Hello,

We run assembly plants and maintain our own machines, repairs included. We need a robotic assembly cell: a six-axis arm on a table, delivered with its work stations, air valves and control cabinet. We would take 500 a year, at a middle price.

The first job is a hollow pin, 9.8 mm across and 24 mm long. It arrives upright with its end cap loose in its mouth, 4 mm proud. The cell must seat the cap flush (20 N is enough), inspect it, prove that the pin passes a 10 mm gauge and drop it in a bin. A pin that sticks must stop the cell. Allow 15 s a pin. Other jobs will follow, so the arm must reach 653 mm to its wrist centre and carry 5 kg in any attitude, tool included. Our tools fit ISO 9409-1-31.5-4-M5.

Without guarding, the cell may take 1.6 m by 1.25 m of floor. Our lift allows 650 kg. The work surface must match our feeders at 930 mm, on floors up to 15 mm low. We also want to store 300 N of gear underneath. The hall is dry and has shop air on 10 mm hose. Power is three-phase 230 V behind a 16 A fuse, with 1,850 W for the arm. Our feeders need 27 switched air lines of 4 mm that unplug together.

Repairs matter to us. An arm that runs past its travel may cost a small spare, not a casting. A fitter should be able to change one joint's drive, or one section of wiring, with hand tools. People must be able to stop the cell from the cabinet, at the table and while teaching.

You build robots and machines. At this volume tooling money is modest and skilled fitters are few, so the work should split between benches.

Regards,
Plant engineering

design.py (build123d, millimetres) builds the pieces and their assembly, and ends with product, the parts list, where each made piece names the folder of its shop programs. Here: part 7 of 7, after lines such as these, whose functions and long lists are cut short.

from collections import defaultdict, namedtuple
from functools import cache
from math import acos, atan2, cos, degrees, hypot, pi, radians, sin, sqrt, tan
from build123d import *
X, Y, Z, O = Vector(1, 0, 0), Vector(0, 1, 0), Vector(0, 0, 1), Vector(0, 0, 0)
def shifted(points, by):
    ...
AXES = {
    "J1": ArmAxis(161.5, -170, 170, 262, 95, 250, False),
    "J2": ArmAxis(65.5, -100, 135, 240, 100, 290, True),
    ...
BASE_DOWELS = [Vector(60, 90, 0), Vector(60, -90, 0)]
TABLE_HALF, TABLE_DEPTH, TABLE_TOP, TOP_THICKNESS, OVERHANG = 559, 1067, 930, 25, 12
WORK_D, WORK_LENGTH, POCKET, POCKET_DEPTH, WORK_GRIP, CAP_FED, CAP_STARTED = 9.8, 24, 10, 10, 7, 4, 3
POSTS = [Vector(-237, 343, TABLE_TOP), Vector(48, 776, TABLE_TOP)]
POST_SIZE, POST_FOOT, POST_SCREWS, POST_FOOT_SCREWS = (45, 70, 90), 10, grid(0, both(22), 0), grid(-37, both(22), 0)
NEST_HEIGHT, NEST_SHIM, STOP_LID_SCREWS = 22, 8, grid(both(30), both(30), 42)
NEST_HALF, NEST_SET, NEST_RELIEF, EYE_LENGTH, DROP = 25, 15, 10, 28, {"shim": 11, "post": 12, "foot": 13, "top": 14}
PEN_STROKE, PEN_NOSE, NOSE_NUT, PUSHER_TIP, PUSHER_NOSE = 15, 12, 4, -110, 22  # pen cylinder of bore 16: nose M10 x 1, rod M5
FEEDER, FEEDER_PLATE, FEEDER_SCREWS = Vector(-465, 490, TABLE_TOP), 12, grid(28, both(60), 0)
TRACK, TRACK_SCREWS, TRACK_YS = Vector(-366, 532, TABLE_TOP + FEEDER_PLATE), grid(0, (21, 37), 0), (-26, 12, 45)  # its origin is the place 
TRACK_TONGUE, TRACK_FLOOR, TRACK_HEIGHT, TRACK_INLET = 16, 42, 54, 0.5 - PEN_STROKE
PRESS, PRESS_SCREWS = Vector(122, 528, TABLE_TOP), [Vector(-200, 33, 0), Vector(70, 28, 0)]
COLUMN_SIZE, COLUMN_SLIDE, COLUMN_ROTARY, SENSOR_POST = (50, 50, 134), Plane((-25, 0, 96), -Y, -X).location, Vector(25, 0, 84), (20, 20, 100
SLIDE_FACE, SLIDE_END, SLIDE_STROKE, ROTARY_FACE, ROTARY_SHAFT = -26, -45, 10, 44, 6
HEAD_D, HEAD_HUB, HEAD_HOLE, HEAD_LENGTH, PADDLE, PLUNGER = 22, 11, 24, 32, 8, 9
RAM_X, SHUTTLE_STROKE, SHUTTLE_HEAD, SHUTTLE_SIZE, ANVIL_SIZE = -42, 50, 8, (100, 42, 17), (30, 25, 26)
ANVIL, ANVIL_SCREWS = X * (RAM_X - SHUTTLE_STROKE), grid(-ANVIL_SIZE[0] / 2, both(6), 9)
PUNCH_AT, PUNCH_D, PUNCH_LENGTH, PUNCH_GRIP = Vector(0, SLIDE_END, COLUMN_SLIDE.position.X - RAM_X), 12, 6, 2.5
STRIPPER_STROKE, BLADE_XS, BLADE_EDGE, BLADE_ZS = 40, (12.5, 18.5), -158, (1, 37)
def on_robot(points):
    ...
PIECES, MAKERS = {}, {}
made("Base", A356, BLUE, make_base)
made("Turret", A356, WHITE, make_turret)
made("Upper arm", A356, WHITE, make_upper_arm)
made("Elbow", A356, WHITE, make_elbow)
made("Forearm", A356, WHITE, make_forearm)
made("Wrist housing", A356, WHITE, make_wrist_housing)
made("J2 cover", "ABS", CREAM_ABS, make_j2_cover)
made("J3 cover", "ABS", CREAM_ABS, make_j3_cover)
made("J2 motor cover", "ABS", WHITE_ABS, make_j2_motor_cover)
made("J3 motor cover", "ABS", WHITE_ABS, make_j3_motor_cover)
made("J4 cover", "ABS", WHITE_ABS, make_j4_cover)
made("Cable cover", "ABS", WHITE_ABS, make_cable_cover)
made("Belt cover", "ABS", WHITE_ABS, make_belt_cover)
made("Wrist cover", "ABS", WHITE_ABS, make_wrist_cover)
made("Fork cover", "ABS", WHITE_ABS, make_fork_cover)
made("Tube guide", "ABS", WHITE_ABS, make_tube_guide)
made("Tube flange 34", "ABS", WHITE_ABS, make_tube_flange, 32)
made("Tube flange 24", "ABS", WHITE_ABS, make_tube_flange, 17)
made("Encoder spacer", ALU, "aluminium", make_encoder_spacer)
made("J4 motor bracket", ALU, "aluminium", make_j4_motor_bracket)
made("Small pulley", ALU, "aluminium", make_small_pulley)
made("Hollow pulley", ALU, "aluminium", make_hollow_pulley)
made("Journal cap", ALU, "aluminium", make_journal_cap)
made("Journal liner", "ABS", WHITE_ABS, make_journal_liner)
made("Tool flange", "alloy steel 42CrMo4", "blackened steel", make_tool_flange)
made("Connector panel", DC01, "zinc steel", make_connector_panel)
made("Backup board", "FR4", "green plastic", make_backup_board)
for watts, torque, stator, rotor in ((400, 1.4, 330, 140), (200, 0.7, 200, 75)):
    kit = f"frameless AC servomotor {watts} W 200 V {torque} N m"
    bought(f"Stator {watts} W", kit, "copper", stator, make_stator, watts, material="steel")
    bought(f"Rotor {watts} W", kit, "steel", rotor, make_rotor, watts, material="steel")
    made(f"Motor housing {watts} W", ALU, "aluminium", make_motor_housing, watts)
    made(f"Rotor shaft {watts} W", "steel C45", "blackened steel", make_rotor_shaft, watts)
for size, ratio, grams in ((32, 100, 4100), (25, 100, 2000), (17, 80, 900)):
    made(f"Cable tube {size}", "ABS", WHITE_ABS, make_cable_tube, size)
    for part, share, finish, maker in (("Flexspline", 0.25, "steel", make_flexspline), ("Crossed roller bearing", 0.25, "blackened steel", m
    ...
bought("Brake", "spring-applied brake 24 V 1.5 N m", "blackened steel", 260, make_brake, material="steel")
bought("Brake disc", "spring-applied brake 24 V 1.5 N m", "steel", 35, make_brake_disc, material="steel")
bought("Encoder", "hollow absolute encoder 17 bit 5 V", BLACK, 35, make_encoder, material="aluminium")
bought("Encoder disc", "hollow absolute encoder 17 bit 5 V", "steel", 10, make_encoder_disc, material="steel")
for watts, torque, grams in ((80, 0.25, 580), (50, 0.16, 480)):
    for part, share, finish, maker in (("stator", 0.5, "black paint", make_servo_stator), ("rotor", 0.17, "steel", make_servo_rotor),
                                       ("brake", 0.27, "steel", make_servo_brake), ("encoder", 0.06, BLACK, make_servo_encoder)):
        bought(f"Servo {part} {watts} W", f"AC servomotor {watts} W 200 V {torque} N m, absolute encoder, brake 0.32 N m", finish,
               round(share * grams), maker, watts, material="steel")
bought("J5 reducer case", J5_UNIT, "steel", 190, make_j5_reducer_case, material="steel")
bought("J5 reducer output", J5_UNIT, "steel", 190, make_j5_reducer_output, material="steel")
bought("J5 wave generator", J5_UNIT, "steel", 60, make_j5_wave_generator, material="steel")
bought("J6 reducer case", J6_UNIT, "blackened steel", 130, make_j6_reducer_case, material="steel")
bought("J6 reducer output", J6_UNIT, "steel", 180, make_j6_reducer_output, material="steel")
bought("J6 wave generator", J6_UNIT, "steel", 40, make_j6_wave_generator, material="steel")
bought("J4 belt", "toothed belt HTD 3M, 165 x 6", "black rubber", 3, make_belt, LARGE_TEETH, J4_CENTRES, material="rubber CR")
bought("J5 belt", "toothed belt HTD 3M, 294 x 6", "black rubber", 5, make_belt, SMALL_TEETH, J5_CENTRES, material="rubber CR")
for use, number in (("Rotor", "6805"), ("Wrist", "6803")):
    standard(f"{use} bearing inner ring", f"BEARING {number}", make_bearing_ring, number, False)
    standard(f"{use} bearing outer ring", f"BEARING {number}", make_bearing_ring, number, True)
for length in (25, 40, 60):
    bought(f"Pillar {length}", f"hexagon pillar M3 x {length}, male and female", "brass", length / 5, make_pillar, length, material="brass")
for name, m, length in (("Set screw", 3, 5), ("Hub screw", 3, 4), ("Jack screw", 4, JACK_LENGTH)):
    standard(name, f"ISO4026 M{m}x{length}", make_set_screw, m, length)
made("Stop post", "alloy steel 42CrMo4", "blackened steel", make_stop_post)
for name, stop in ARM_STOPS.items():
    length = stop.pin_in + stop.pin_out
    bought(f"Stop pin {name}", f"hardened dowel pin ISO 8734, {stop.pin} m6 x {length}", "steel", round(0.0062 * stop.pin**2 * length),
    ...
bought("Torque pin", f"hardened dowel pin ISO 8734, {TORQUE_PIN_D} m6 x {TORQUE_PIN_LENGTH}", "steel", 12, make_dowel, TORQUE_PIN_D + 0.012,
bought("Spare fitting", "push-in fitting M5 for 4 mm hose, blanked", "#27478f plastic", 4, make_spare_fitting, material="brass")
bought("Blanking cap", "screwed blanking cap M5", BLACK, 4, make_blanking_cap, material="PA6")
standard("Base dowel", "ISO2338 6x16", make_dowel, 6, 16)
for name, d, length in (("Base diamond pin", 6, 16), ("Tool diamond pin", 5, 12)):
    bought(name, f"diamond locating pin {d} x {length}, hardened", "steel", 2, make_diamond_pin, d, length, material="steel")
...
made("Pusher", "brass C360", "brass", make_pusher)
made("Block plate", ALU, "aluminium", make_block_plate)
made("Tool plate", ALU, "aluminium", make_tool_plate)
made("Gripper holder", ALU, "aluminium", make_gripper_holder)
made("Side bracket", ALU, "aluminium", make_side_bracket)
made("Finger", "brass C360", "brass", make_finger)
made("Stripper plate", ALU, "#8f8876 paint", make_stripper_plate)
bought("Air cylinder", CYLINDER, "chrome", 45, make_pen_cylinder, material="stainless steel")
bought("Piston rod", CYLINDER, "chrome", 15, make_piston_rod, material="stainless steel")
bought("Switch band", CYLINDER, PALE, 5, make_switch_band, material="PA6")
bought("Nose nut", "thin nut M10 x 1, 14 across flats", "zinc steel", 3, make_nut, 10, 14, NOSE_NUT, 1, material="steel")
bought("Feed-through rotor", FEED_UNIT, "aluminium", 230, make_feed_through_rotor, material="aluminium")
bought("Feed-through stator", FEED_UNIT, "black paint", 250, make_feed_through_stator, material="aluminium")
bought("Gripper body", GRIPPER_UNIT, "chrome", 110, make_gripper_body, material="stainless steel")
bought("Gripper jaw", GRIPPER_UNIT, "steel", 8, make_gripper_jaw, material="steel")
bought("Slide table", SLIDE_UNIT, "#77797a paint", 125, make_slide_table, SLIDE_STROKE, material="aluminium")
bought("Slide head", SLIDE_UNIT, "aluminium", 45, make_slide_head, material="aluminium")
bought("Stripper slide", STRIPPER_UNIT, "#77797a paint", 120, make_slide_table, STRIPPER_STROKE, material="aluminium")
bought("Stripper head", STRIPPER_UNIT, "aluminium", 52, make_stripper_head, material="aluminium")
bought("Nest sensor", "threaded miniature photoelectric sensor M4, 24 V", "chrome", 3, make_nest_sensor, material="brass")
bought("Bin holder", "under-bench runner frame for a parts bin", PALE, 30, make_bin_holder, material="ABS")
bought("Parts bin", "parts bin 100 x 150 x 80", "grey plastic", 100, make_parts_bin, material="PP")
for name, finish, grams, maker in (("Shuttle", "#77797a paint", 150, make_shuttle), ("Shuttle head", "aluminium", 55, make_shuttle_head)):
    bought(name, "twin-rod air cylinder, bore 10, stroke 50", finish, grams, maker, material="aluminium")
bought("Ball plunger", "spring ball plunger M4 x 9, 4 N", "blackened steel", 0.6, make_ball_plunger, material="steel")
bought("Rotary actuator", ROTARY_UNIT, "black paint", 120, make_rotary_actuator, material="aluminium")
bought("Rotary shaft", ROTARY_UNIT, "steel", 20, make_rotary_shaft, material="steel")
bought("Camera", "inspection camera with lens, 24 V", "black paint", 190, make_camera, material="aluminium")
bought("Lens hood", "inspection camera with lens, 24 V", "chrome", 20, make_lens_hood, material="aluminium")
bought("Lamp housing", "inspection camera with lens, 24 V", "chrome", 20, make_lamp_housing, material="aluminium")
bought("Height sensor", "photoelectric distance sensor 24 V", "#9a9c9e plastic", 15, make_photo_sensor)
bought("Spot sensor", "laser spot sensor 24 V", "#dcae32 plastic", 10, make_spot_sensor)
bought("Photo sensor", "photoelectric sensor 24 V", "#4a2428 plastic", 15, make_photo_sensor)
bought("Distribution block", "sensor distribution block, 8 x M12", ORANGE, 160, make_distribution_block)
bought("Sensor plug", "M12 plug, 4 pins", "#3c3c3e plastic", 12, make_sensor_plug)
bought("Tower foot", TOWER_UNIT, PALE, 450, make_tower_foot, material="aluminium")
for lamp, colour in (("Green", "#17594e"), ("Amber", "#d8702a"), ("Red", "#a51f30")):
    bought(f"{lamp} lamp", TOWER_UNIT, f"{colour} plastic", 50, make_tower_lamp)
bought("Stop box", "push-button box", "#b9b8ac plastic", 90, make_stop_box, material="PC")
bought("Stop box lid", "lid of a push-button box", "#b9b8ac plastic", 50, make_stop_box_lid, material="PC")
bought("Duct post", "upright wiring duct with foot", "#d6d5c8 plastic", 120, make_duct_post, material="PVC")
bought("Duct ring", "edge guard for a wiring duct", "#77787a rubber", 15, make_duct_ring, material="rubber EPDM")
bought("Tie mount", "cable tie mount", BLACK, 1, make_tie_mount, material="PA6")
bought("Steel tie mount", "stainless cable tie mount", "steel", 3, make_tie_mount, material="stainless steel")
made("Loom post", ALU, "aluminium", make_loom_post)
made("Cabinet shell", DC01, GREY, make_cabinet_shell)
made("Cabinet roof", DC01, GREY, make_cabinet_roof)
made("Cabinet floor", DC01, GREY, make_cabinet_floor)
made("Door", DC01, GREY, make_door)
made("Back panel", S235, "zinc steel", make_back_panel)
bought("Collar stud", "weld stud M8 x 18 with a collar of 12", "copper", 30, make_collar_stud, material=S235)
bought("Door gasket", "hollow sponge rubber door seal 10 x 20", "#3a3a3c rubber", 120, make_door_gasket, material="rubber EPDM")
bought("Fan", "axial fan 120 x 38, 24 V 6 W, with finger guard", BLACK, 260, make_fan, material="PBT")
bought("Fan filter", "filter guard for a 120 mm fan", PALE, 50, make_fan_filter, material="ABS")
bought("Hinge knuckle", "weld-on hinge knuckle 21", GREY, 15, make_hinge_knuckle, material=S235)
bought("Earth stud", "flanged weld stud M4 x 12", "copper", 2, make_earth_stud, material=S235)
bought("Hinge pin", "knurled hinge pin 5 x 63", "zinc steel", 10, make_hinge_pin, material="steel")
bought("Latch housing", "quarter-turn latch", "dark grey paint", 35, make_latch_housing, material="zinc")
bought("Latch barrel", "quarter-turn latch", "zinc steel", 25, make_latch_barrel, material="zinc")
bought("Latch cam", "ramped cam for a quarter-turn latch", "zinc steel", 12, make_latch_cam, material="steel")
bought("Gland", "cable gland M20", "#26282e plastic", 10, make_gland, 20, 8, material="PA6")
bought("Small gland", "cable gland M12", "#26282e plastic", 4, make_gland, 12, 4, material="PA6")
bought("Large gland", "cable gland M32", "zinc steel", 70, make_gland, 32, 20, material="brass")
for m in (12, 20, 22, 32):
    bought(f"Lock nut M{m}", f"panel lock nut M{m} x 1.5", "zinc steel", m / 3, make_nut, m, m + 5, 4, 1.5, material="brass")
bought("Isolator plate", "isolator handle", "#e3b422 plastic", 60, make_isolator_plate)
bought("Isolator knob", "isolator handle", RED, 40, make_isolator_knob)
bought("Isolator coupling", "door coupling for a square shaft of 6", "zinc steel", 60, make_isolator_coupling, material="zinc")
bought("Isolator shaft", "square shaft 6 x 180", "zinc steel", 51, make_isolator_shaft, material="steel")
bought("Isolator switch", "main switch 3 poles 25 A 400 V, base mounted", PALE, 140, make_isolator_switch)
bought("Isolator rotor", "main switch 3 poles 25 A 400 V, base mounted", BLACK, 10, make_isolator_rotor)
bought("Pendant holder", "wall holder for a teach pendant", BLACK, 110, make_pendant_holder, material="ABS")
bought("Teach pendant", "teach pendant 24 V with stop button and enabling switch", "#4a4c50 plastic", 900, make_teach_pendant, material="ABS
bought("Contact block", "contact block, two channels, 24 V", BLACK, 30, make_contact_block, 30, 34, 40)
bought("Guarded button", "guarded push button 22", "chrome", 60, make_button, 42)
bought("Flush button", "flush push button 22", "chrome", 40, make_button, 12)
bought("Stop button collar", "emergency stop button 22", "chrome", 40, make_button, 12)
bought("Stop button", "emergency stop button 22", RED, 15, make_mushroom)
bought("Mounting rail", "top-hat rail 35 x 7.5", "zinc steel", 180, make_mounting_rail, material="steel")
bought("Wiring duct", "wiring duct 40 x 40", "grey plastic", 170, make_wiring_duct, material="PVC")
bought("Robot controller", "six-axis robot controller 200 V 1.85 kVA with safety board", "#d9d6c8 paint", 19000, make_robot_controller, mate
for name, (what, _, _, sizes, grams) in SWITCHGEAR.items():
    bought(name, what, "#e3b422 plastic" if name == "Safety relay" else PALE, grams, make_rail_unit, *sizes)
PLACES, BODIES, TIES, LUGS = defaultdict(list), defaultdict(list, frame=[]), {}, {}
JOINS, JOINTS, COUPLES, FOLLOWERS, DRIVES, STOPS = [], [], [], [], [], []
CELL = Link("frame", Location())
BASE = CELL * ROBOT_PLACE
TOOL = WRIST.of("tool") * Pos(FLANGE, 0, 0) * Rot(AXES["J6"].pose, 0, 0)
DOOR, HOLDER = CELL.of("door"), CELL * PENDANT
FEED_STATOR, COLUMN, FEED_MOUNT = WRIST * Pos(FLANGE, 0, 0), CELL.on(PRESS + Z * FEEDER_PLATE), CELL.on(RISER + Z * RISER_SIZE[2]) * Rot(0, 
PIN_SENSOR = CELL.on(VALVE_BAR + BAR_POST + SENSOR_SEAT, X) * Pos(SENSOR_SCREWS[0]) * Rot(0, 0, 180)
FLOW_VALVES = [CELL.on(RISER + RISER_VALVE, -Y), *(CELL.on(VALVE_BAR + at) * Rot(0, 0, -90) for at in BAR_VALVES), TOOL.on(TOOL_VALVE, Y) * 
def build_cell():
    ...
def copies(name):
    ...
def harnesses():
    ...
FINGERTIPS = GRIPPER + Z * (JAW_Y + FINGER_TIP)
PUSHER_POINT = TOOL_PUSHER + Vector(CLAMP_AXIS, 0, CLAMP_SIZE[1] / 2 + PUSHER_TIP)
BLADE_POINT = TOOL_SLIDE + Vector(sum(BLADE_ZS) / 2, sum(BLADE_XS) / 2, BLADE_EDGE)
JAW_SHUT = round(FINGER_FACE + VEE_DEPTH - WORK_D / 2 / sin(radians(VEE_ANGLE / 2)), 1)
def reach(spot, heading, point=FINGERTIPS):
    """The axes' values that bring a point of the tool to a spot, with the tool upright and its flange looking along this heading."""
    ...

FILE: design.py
def work_cycle():
    """The stripper plate starts the cap in the pin on the track, the ram presses it home, and the gauge scans it. Turned over, the pin goes cap first into the nest,
    and the pusher drives it through into the bin. One with a crooked cap sticks, and the nest's sensor stops the cell. The pin is left out"""
    column, held, lift = PRESS + Z * FEEDER_PLATE, Z * (WORK_LENGTH - WORK_GRIP), Z * 22
    # Where the pin's foot stands at each station, and the tool's heading there
    track = TRACK + Z * TRACK_FLOOR, 180
    press = column + ANVIL + Z * (ANVIL_SIZE[2] - POCKET_DEPTH), 315
    turnover = column + COLUMN_ROTARY + Vector(ROTARY_FACE + 1 + HEAD_HOLE, 0, -WORK_LENGTH / 2), 30
    nest = POSTS[0] + Z * (POST_FOOT + POST_SIZE[2] + NEST_SHIM + NEST_HEIGHT - NEST_SET), 180
    pushed = nest[0] + Z * (WORK_LENGTH - PEN_STROKE)  # where the pusher leaves the pin's top, past the plunger
    park = TOOL.point(FINGERTIPS) - held, AXES["J1"].pose + 90
    ram = COLUMN_SLIDE.position.Z + SLIDE_END - PUNCH_LENGTH - (ANVIL_SIZE[2] - POCKET_DEPTH + WORK_LENGTH)

    def over(station, height):
        spot, heading = station
        return reach(Vector(spot.X, spot.Y, TABLE_TOP + height), heading)

    def above(station):
        return reach(station[0] + held + lift, station[1])

    def dip(station, jaws):
        return [(reach(station[0] + held, station[1]), 0.1), ({"left jaw": jaws, "right jaw": jaws}, 0.06), (above(station), 0.1)]

    # The way round the press's mast: places over the table, and the tool's heading there
    near_press, over_press, over_turnover, near_turnover = (reach(Vector(x, y, TABLE_TOP + z), heading) for x, y, z, heading in
                                                            ((15, 528, 130, 310), (0, 500, 290, 290), (215, 430, 280, 330), (255, 485, 145, 10)))
    moves = [({"isolator": 90}, 0.25), ({"stripper": STRIPPER_STROKE, "tool pusher": PEN_STROKE}, 0.15),
             ({**over(park, 200), "feed pusher": PEN_STROKE}, 0.25), ({**over(track, 200), "feed pusher": 0}, 0.35),
             (reach(track[0] + Z * (WORK_LENGTH + CAP_STARTED), track[1], BLADE_POINT), 0.2), ({"stripper": 0}, 0.15), ({"stripper": STRIPPER_STROKE}, 0.15),
             (above(track), 0.15), *dip(track, JAW_SHUT), (over(track, 200), 0.15), (over_press, 0.5), (near_press, 0.2), (above(press), 0.1), *dip(press, 0),
             ({"shuttle": SHUTTLE_STROKE}, 0.25), ({"press ram": ram}, 0.1), ({"press ram": 0}, 0.1), ({"shuttle": 0}, 0.25),
             ({"gauge": SLIDE_STROKE}, 0.12), ({"gauge": 0}, 0.12), *dip(press, JAW_SHUT), (near_press, 0.1), (over_press, 0.2), (over_turnover, 0.25), (near_turnover, 0.2), (above(turnover), 0.12),
             *dip(turnover, 0), ({"turnover": 180}, 0.35), *dip(turnover, JAW_SHUT), (near_turnover, 0.12), (over_turnover, 0.2),
             ({**over(nest, 260), "turnover": 0}, 0.7), (above(nest), 0.15), *dip(nest, 0),
             (reach(pushed + lift, nest[1], PUSHER_POINT), 0.1), (reach(pushed, nest[1], PUSHER_POINT), 0.1), ({"tool pusher": 0}, 0.15),
             ({"tool pusher": PEN_STROKE}, 0.15), (over(nest, 240), 0.15), (over(park, 200), 0.25), (dict.fromkeys(AXES, 0), 0.25),
             ({"isolator": 0, "stripper": 0, "tool pusher": 0}, 0.25)]
    return [{"move": move, "seconds": seconds} for move, seconds in moves]


if __name__ == "__main__":
    order = build_cell()
    assembly = Compound(children=[
        *copies("Base"),  # Base
        *copies("Turret"),  # Turret
        *copies("Upper arm"),  # Upper arm
        *copies("Elbow"),  # Elbow
        *copies("Forearm"),  # Forearm
        *copies("Wrist housing"),  # Wrist housing
        *copies("J2 cover"),  # J2 cover
        *copies("J3 cover"),  # J3 cover
        *copies("J2 motor cover"),  # J2 motor cover
        *copies("J3 motor cover"),  # J3 motor cover
        *copies("J4 cover"),  # J4 cover
        *copies("Cable cover"),  # Cable cover
        *copies("Belt cover"),  # Belt cover
        *copies("Wrist cover"),  # Wrist cover
        *copies("Fork cover"),  # Fork cover
        *copies("Tube guide"),  # Tube guide
        *copies("Tube flange 34"),  # Tube flange 34
        *copies("Tube flange 24"),  # Tube flange 24
        *copies("Encoder spacer"),  # Encoder spacer
        *copies("J4 motor bracket"),  # J4 motor bracket
        *copies("Small pulley"),  # Small pulley
        *copies("Hollow pulley"),  # Hollow pulley
        *copies("Journal cap"),  # Journal cap
        *copies("Journal liner"),  # Journal liner
        *copies("Tool flange"),  # Tool flange
        *copies("Connector panel"),  # Connector panel
        *copies("Backup board"),  # Backup board
        *copies("Stator 400 W"),  # Stator 400 W
        *copies("Rotor 400 W"),  # Rotor 400 W
        *copies("Motor housing 400 W"),  # Motor housing 400 W
        *copies("Rotor shaft 400 W"),  # Rotor shaft 400 W
        *copies("Stator 200 W"),  # Stator 200 W
        *copies("Rotor 200 W"),  # Rotor 200 W
        *copies("Motor housing 200 W"),  # Motor housing 200 W
        *copies("Rotor shaft 200 W"),  # Rotor shaft 200 W
        *copies("Cable tube 32"),  # Cable tube 32
        *copies("Flexspline 32"),  # Flexspline 32
        *copies("Crossed roller bearing 32"),  # Crossed roller bearing 32
        *copies("Circular spline 32"),  # Circular spline 32
        *copies("Wave generator 32"),  # Wave generator 32
        *copies("Lip seal 32"),  # Lip seal 32
        *copies("Cable tube 25"),  # Cable tube 25
        *copies("Flexspline 25"),  # Flexspline 25
        *copies("Crossed roller bearing 25"),  # Crossed roller bearing 25
        *copies("Circular spline 25"),  # Circular spline 25
        *copies("Wave generator 25"),  # Wave generator 25
        *copies("Lip seal 25"),  # Lip seal 25
        *copies("Cable tube 17"),  # Cable tube 17
        *copies("Flexspline 17"),  # Flexspline 17
        *copies("Crossed roller bearing 17"),  # Crossed roller bearing 17
        *copies("Circular spline 17"),  # Circular spline 17
        *copies("Wave generator 17"),  # Wave generator 17
        *copies("Lip seal 17"),  # Lip seal 17
        *copies("Brake"),  # Brake
        *copies("Brake disc"),  # Brake disc
        *copies("Encoder"),  # Encoder
        *copies("Encoder disc"),  # Encoder disc
        *copies("Servo stator 80 W"),  # Servo stator 80 W
        *copies("Servo rotor 80 W"),  # Servo rotor 80 W
        *copies("Servo brake 80 W"),  # Servo brake 80 W
        *copies("Servo encoder 80 W"),  # Servo encoder 80 W
        *copies("Servo stator 50 W"),  # Servo stator 50 W
        *copies("Servo rotor 50 W"),  # Servo rotor 50 W
        *copies("Servo brake 50 W"),  # Servo brake 50 W
        *copies("Servo encoder 50 W"),  # Servo encoder 50 W
        *copies("J5 reducer case"),  # J5 reducer case
        *copies("J5 reducer output"),  # J5 reducer output
        *copies("J5 wave generator"),  # J5 wave generator
        *copies("J6 reducer case"),  # J6 reducer case
        *copies("J6 reducer output"),  # J6 reducer output
        *copies("J6 wave generator"),  # J6 wave generator
        *copies("J4 belt"),  # J4 belt
        *copies("J5 belt"),  # J5 belt
        *copies("Rotor bearing inner ring"),  # Rotor bearing inner ring
        *copies("Rotor bearing outer ring"),  # Rotor bearing outer ring
        *copies("Wrist bearing inner ring"),  # Wrist bearing inner ring
        *copies("Wrist bearing outer ring"),  # Wrist bearing outer ring
        *copies("Pillar 25"),  # Pillar 25
        *copies("Pillar 40"),  # Pillar 40
        *copies("Pillar 60"),  # Pillar 60
        *copies("Set screw"),  # Set screw
        *copies("Hub screw"),  # Hub screw
        *copies("Jack screw"),  # Jack screw
        *copies("Stop post"),  # Stop post
        *copies("Stop pin J1"),  # Stop pin J1
        *copies("Stop pin J2"),  # Stop pin J2
        *copies("Stop buffer J2"),  # Stop buffer J2
        *copies("Stop pin J3"),  # Stop pin J3
        *copies("Stop buffer J3"),  # Stop buffer J3
        *copies("Torque pin"),  # Torque pin
        *copies("Spare fitting"),  # Spare fitting
        *copies("Blanking cap"),  # Blanking cap
        *copies("Base dowel"),  # Base dowel
        *copies("Base diamond pin"),  # Base diamond pin
        *copies("Tool diamond pin"),  # Tool diamond pin
        *copies("Stud"),  # Stud
        *copies("Loom post stud"),  # Loom post stud
        *copies("Nut M3"),  # Nut M3
        *copies("Nut M4"),  # Nut M4
        *copies("Nut M8"),  # Nut M8
        *copies("Clinch nut"),  # Clinch nut
        *copies("Washer M3"),  # Washer M3
        *copies("Washer M8"),  # Washer M8
        *copies("Washer M10"),  # Washer M10
        *copies("Base washer"),  # Base washer
        *copies("Toothed washer"),  # Toothed washer
        *copies("Earth nut"),  # Earth nut
        *copies("Earth screw"),  # Earth screw
        *copies("Bond screw"),  # Bond screw
        *copies("Foot lock nut"),  # Foot lock nut
        *copies("Arm socket"),  # Arm socket
        *copies("Air inlet"),  # Air inlet
        *copies("Arm valves"),  # Arm valves
        *copies("Arm plug"),  # Arm plug
        *copies("Leg"),  # Leg
        *copies("Loom leg"),  # Loom leg
        *copies("Long rail"),  # Long rail
        *copies("Front rail"),  # Front rail
        *copies("Rear rail"),  # Rear rail
        *copies("Side rail"),  # Side rail
        *copies("Cross rail"),  # Cross rail
        *copies("Cabinet support"),  # Cabinet support
        *copies("Foot plate"),  # Foot plate
        *copies("Top pad"),  # Top pad
        *copies("Cabinet pad"),  # Cabinet pad
        *copies("Table top"),  # Table top
        *copies("Shelf"),  # Shelf
        *copies("Valve panel"),  # Valve panel
        *copies("Air panel"),  # Air panel
        *copies("Table grommet"),  # Table grommet
        *copies("Levelling foot"),  # Levelling foot
        *copies("Manifold"),  # Manifold
        *copies("Valve stack"),  # Valve stack
        *copies("Port strip"),  # Port strip
        *copies("Spacer regulator"),  # Spacer regulator
        *copies("Silencer"),  # Silencer
        *copies("Multipole plug"),  # Multipole plug
        *copies("Air header"),  # Air header
        *copies("Hose coupling"),  # Hose coupling
        *copies("Flow valve"),  # Flow valve
        *copies("Flow valve knob"),  # Flow valve knob
        *copies("Exhaust valve"),  # Exhaust valve
        *copies("Speed controller"),  # Speed controller
        *copies("Regulator"),  # Regulator
        *copies("Air unit"),  # Air unit
        *copies("Valve island"),  # Valve island
        *copies("Stand tube"),  # Stand tube
        *copies("Stand plate"),  # Stand plate
        *copies("Post foot"),  # Post foot
        *copies("Post"),  # Post
        *copies("Nest shim"),  # Nest shim
        *copies("Nest"),  # Nest
        *copies("Feeder plate"),  # Feeder plate
        *copies("Feeder riser"),  # Feeder riser
        *copies("Feed track"),  # Feed track
        *copies("Press plate"),  # Press plate
        *copies("Press column"),  # Press column
        *copies("Front plate"),  # Front plate
        *copies("Valve bar"),  # Valve bar
        *copies("Teach block"),  # Teach block
        *copies("Teach pin"),  # Teach pin
        *copies("Camera target"),  # Camera target
        *copies("Press anvil"),  # Press anvil
        *copies("Press punch"),  # Press punch
        *copies("Turnover head"),  # Turnover head
        *copies("Sensor post"),  # Sensor post
        *copies("Cylinder mount"),  # Cylinder mount
        *copies("Pusher"),  # Pusher
        *copies("Block plate"),  # Block plate
        *copies("Tool plate"),  # Tool plate
        *copies("Gripper holder"),  # Gripper holder
        *copies("Side bracket"),  # Side bracket
        *copies("Finger"),  # Finger
        *copies("Stripper plate"),  # Stripper plate
        *copies("Air cylinder"),  # Air cylinder
        *copies("Piston rod"),  # Piston rod
        *copies("Switch band"),  # Switch band
        *copies("Nose nut"),  # Nose nut
        *copies("Feed-through rotor"),  # Feed-through rotor
        *copies("Feed-through stator"),  # Feed-through stator
        *copies("Gripper body"),  # Gripper body
        *copies("Gripper jaw"),  # Gripper jaw
        *copies("Slide table"),  # Slide table
        *copies("Slide head"),  # Slide head
        *copies("Stripper slide"),  # Stripper slide
        *copies("Stripper head"),  # Stripper head
        *copies("Nest sensor"),  # Nest sensor
        *copies("Bin holder"),  # Bin holder
        *copies("Parts bin"),  # Parts bin
        *copies("Shuttle"),  # Shuttle
        *copies("Shuttle head"),  # Shuttle head
        *copies("Ball plunger"),  # Ball plunger
        *copies("Rotary actuator"),  # Rotary actuator
        *copies("Rotary shaft"),  # Rotary shaft
        *copies("Camera"),  # Camera
        *copies("Lens hood"),  # Lens hood
        *copies("Lamp housing"),  # Lamp housing
        *copies("Height sensor"),  # Height sensor
        *copies("Spot sensor"),  # Spot sensor
        *copies("Photo sensor"),  # Photo sensor
        *copies("Distribution block"),  # Distribution block
        *copies("Sensor plug"),  # Sensor plug
        *copies("Tower foot"),  # Tower foot
        *copies("Green lamp"),  # Green lamp
        *copies("Amber lamp"),  # Amber lamp
        *copies("Red lamp"),  # Red lamp
        *copies("Stop box"),  # Stop box
        *copies("Stop box lid"),  # Stop box lid
        *copies("Duct post"),  # Duct post
        *copies("Duct ring"),  # Duct ring
        *copies("Tie mount"),  # Tie mount
        *copies("Steel tie mount"),  # Steel tie mount
        *copies("Loom post"),  # Loom post
        *copies("Cabinet shell"),  # Cabinet shell
        *copies("Cabinet roof"),  # Cabinet roof
        *copies("Cabinet floor"),  # Cabinet floor
        *copies("Door"),  # Door
        *copies("Back panel"),  # Back panel
        *copies("Collar stud"),  # Collar stud
        *copies("Door gasket"),  # Door gasket
        *copies("Fan"),  # Fan
        *copies("Fan filter"),  # Fan filter
        *copies("Hinge knuckle"),  # Hinge knuckle
        *copies("Earth stud"),  # Earth stud
        *copies("Hinge pin"),  # Hinge pin

        *copies("Latch housing"),  # Latch housing
        *copies("Latch barrel"),  # Latch barrel
        *copies("Latch cam"),  # Latch cam
        *copies("Gland"),  # Gland
        *copies("Small gland"),  # Small gland
        *copies("Large gland"),  # Large gland
        *copies("Lock nut M12"),  # Lock nut M12
        *copies("Lock nut M20"),  # Lock nut M20
        *copies("Lock nut M22"),  # Lock nut M22
        *copies("Lock nut M32"),  # Lock nut M32
        *copies("Isolator plate"),  # Isolator plate
        *copies("Isolator knob"),  # Isolator knob
        *copies("Isolator coupling"),  # Isolator coupling
        *copies("Isolator shaft"),  # Isolator shaft
        *copies("Isolator switch"),  # Isolator switch
        *copies("Isolator rotor"),  # Isolator rotor
        *copies("Pendant holder"),  # Pendant holder
        *copies("Teach pendant"),  # Teach pendant
        *copies("Contact block"),  # Contact block
        *copies("Guarded button"),  # Guarded button
        *copies("Flush button"),  # Flush button
        *copies("Stop button collar"),  # Stop button collar
        *copies("Stop button"),  # Stop button
        *copies("Mounting rail"),  # Mounting rail
        *copies("Wiring duct"),  # Wiring duct
        *copies("Robot controller"),  # Robot controller
        *copies("Breaker"),  # Breaker
        *copies("Contactor"),  # Contactor
        *copies("Power supply"),  # Power supply
        *copies("Vision controller"),  # Vision controller
        *copies("Circuit protector"),  # Circuit protector
        *copies("Mains terminals"),  # Mains terminals
        *copies("Terminal row"),  # Terminal row
        *copies("Safety relay"),  # Safety relay
        *copies("Logic controller"),  # Logic controller
        *copies("Input card"),  # Input card
        *copies("Output card"),  # Output card
        *copies("Button screw M5x12"),  # Button screw M5x12
        *copies("Button screw M5x10"),  # Button screw M5x10
        *copies("Cap screw M4x12"),  # Cap screw M4x12
        *copies("Button screw M3x6"),  # Button screw M3x6
        *copies("Cap screw M10x30"),  # Cap screw M10x30
        *copies("Button screw M6x12"),  # Button screw M6x12
        *copies("Cap screw M4x25"),  # Cap screw M4x25
        *copies("Button screw M4x8"),  # Button screw M4x8
        *copies("Button screw M4x6"),  # Button screw M4x6
        *copies("Cap screw M8x35"),  # Cap screw M8x35
        *copies("Cap screw M6x16"),  # Cap screw M6x16
        *copies("Cap screw M6x20"),  # Cap screw M6x20
        *copies("Cap screw M3x8"),  # Cap screw M3x8
        *copies("Cap screw M6x30"),  # Cap screw M6x30
        *copies("Cap screw M3x20"),  # Cap screw M3x20
        *copies("Cap screw M4x35"),  # Cap screw M4x35
        *copies("Cap screw M3x16"),  # Cap screw M3x16
        *copies("Cap screw M4x30"),  # Cap screw M4x30
        *copies("Cap screw M4x20"),  # Cap screw M4x20
        *copies("Cap screw M4x16"),  # Cap screw M4x16
        *copies("Cap screw M4x8"),  # Cap screw M4x8
        *copies("Cap screw M3x12"),  # Cap screw M3x12
        *copies("Cap screw M3x10"),  # Cap screw M3x10
        *copies("Cap screw M3x25"),  # Cap screw M3x25
        *copies("Cap screw M5x40"),  # Cap screw M5x40
        *copies("Cap screw M5x16"),  # Cap screw M5x16
        *copies("Button screw M3x8"),  # Button screw M3x8
        *copies("Cap screw M3x35"),  # Cap screw M3x35
        *copies("Button screw M3x10"),  # Button screw M3x10
        *copies("Cap screw M4x10"),  # Cap screw M4x10
        *copies("Button screw M8x10"),  # Button screw M8x10
        *copies("Button screw M3x12"),  # Button screw M3x12
        *copies("Cap screw M5x45"),  # Cap screw M5x45
        *copies("Button screw M4x10"),  # Button screw M4x10
        *copies("Cap screw M4x50"),  # Cap screw M4x50
        *copies("Cap screw M8x16"),  # Cap screw M8x16
    ])

    product = {
        "name": "Robotic assembly cell with a six-axis industrial robot arm",
        "yearly": 500,
        "pieces": PIECES,
        "bodies": BODIES,
        "joins": JOINS,
        "joints": sorted(JOINTS, key=lambda j: (j["name"] not in AXES, j["name"] if j["name"] in AXES else j["on"] == "door")),
        "stops": STOPS,
        "couples": COUPLES,
        "followers": FOLLOWERS,
        "drives": DRIVES,
        "tools": [{"on": "Tool flange-1", "at": TOOL.point(O), "payload_kg": 5}],
        "tolerances": {name: {"features": [{"at": at, "size": "H7", "position": zone} for at in holes]}
                       for name, zone, holes in (("Base", 0.03, shifted(BASE_DOWELS, Z * 4)), ("Table top", 0.07, shifted(on_robot(BASE_DOWELS), Z * -4)))},
        "harnesses": harnesses(),
        "order": order,
        "carries": [{"on": ["Shelf-1"], "newtons": 300}],
        "show": work_cycle(),
        # The mass is an estimate: 35 kg of arm, with table, cabinet and stations
        "spec": {"grams": 550000, "volts": 230, "watts": 1850, "mates": [["Tool flange-1", "PCD 31.5"]]},
    }
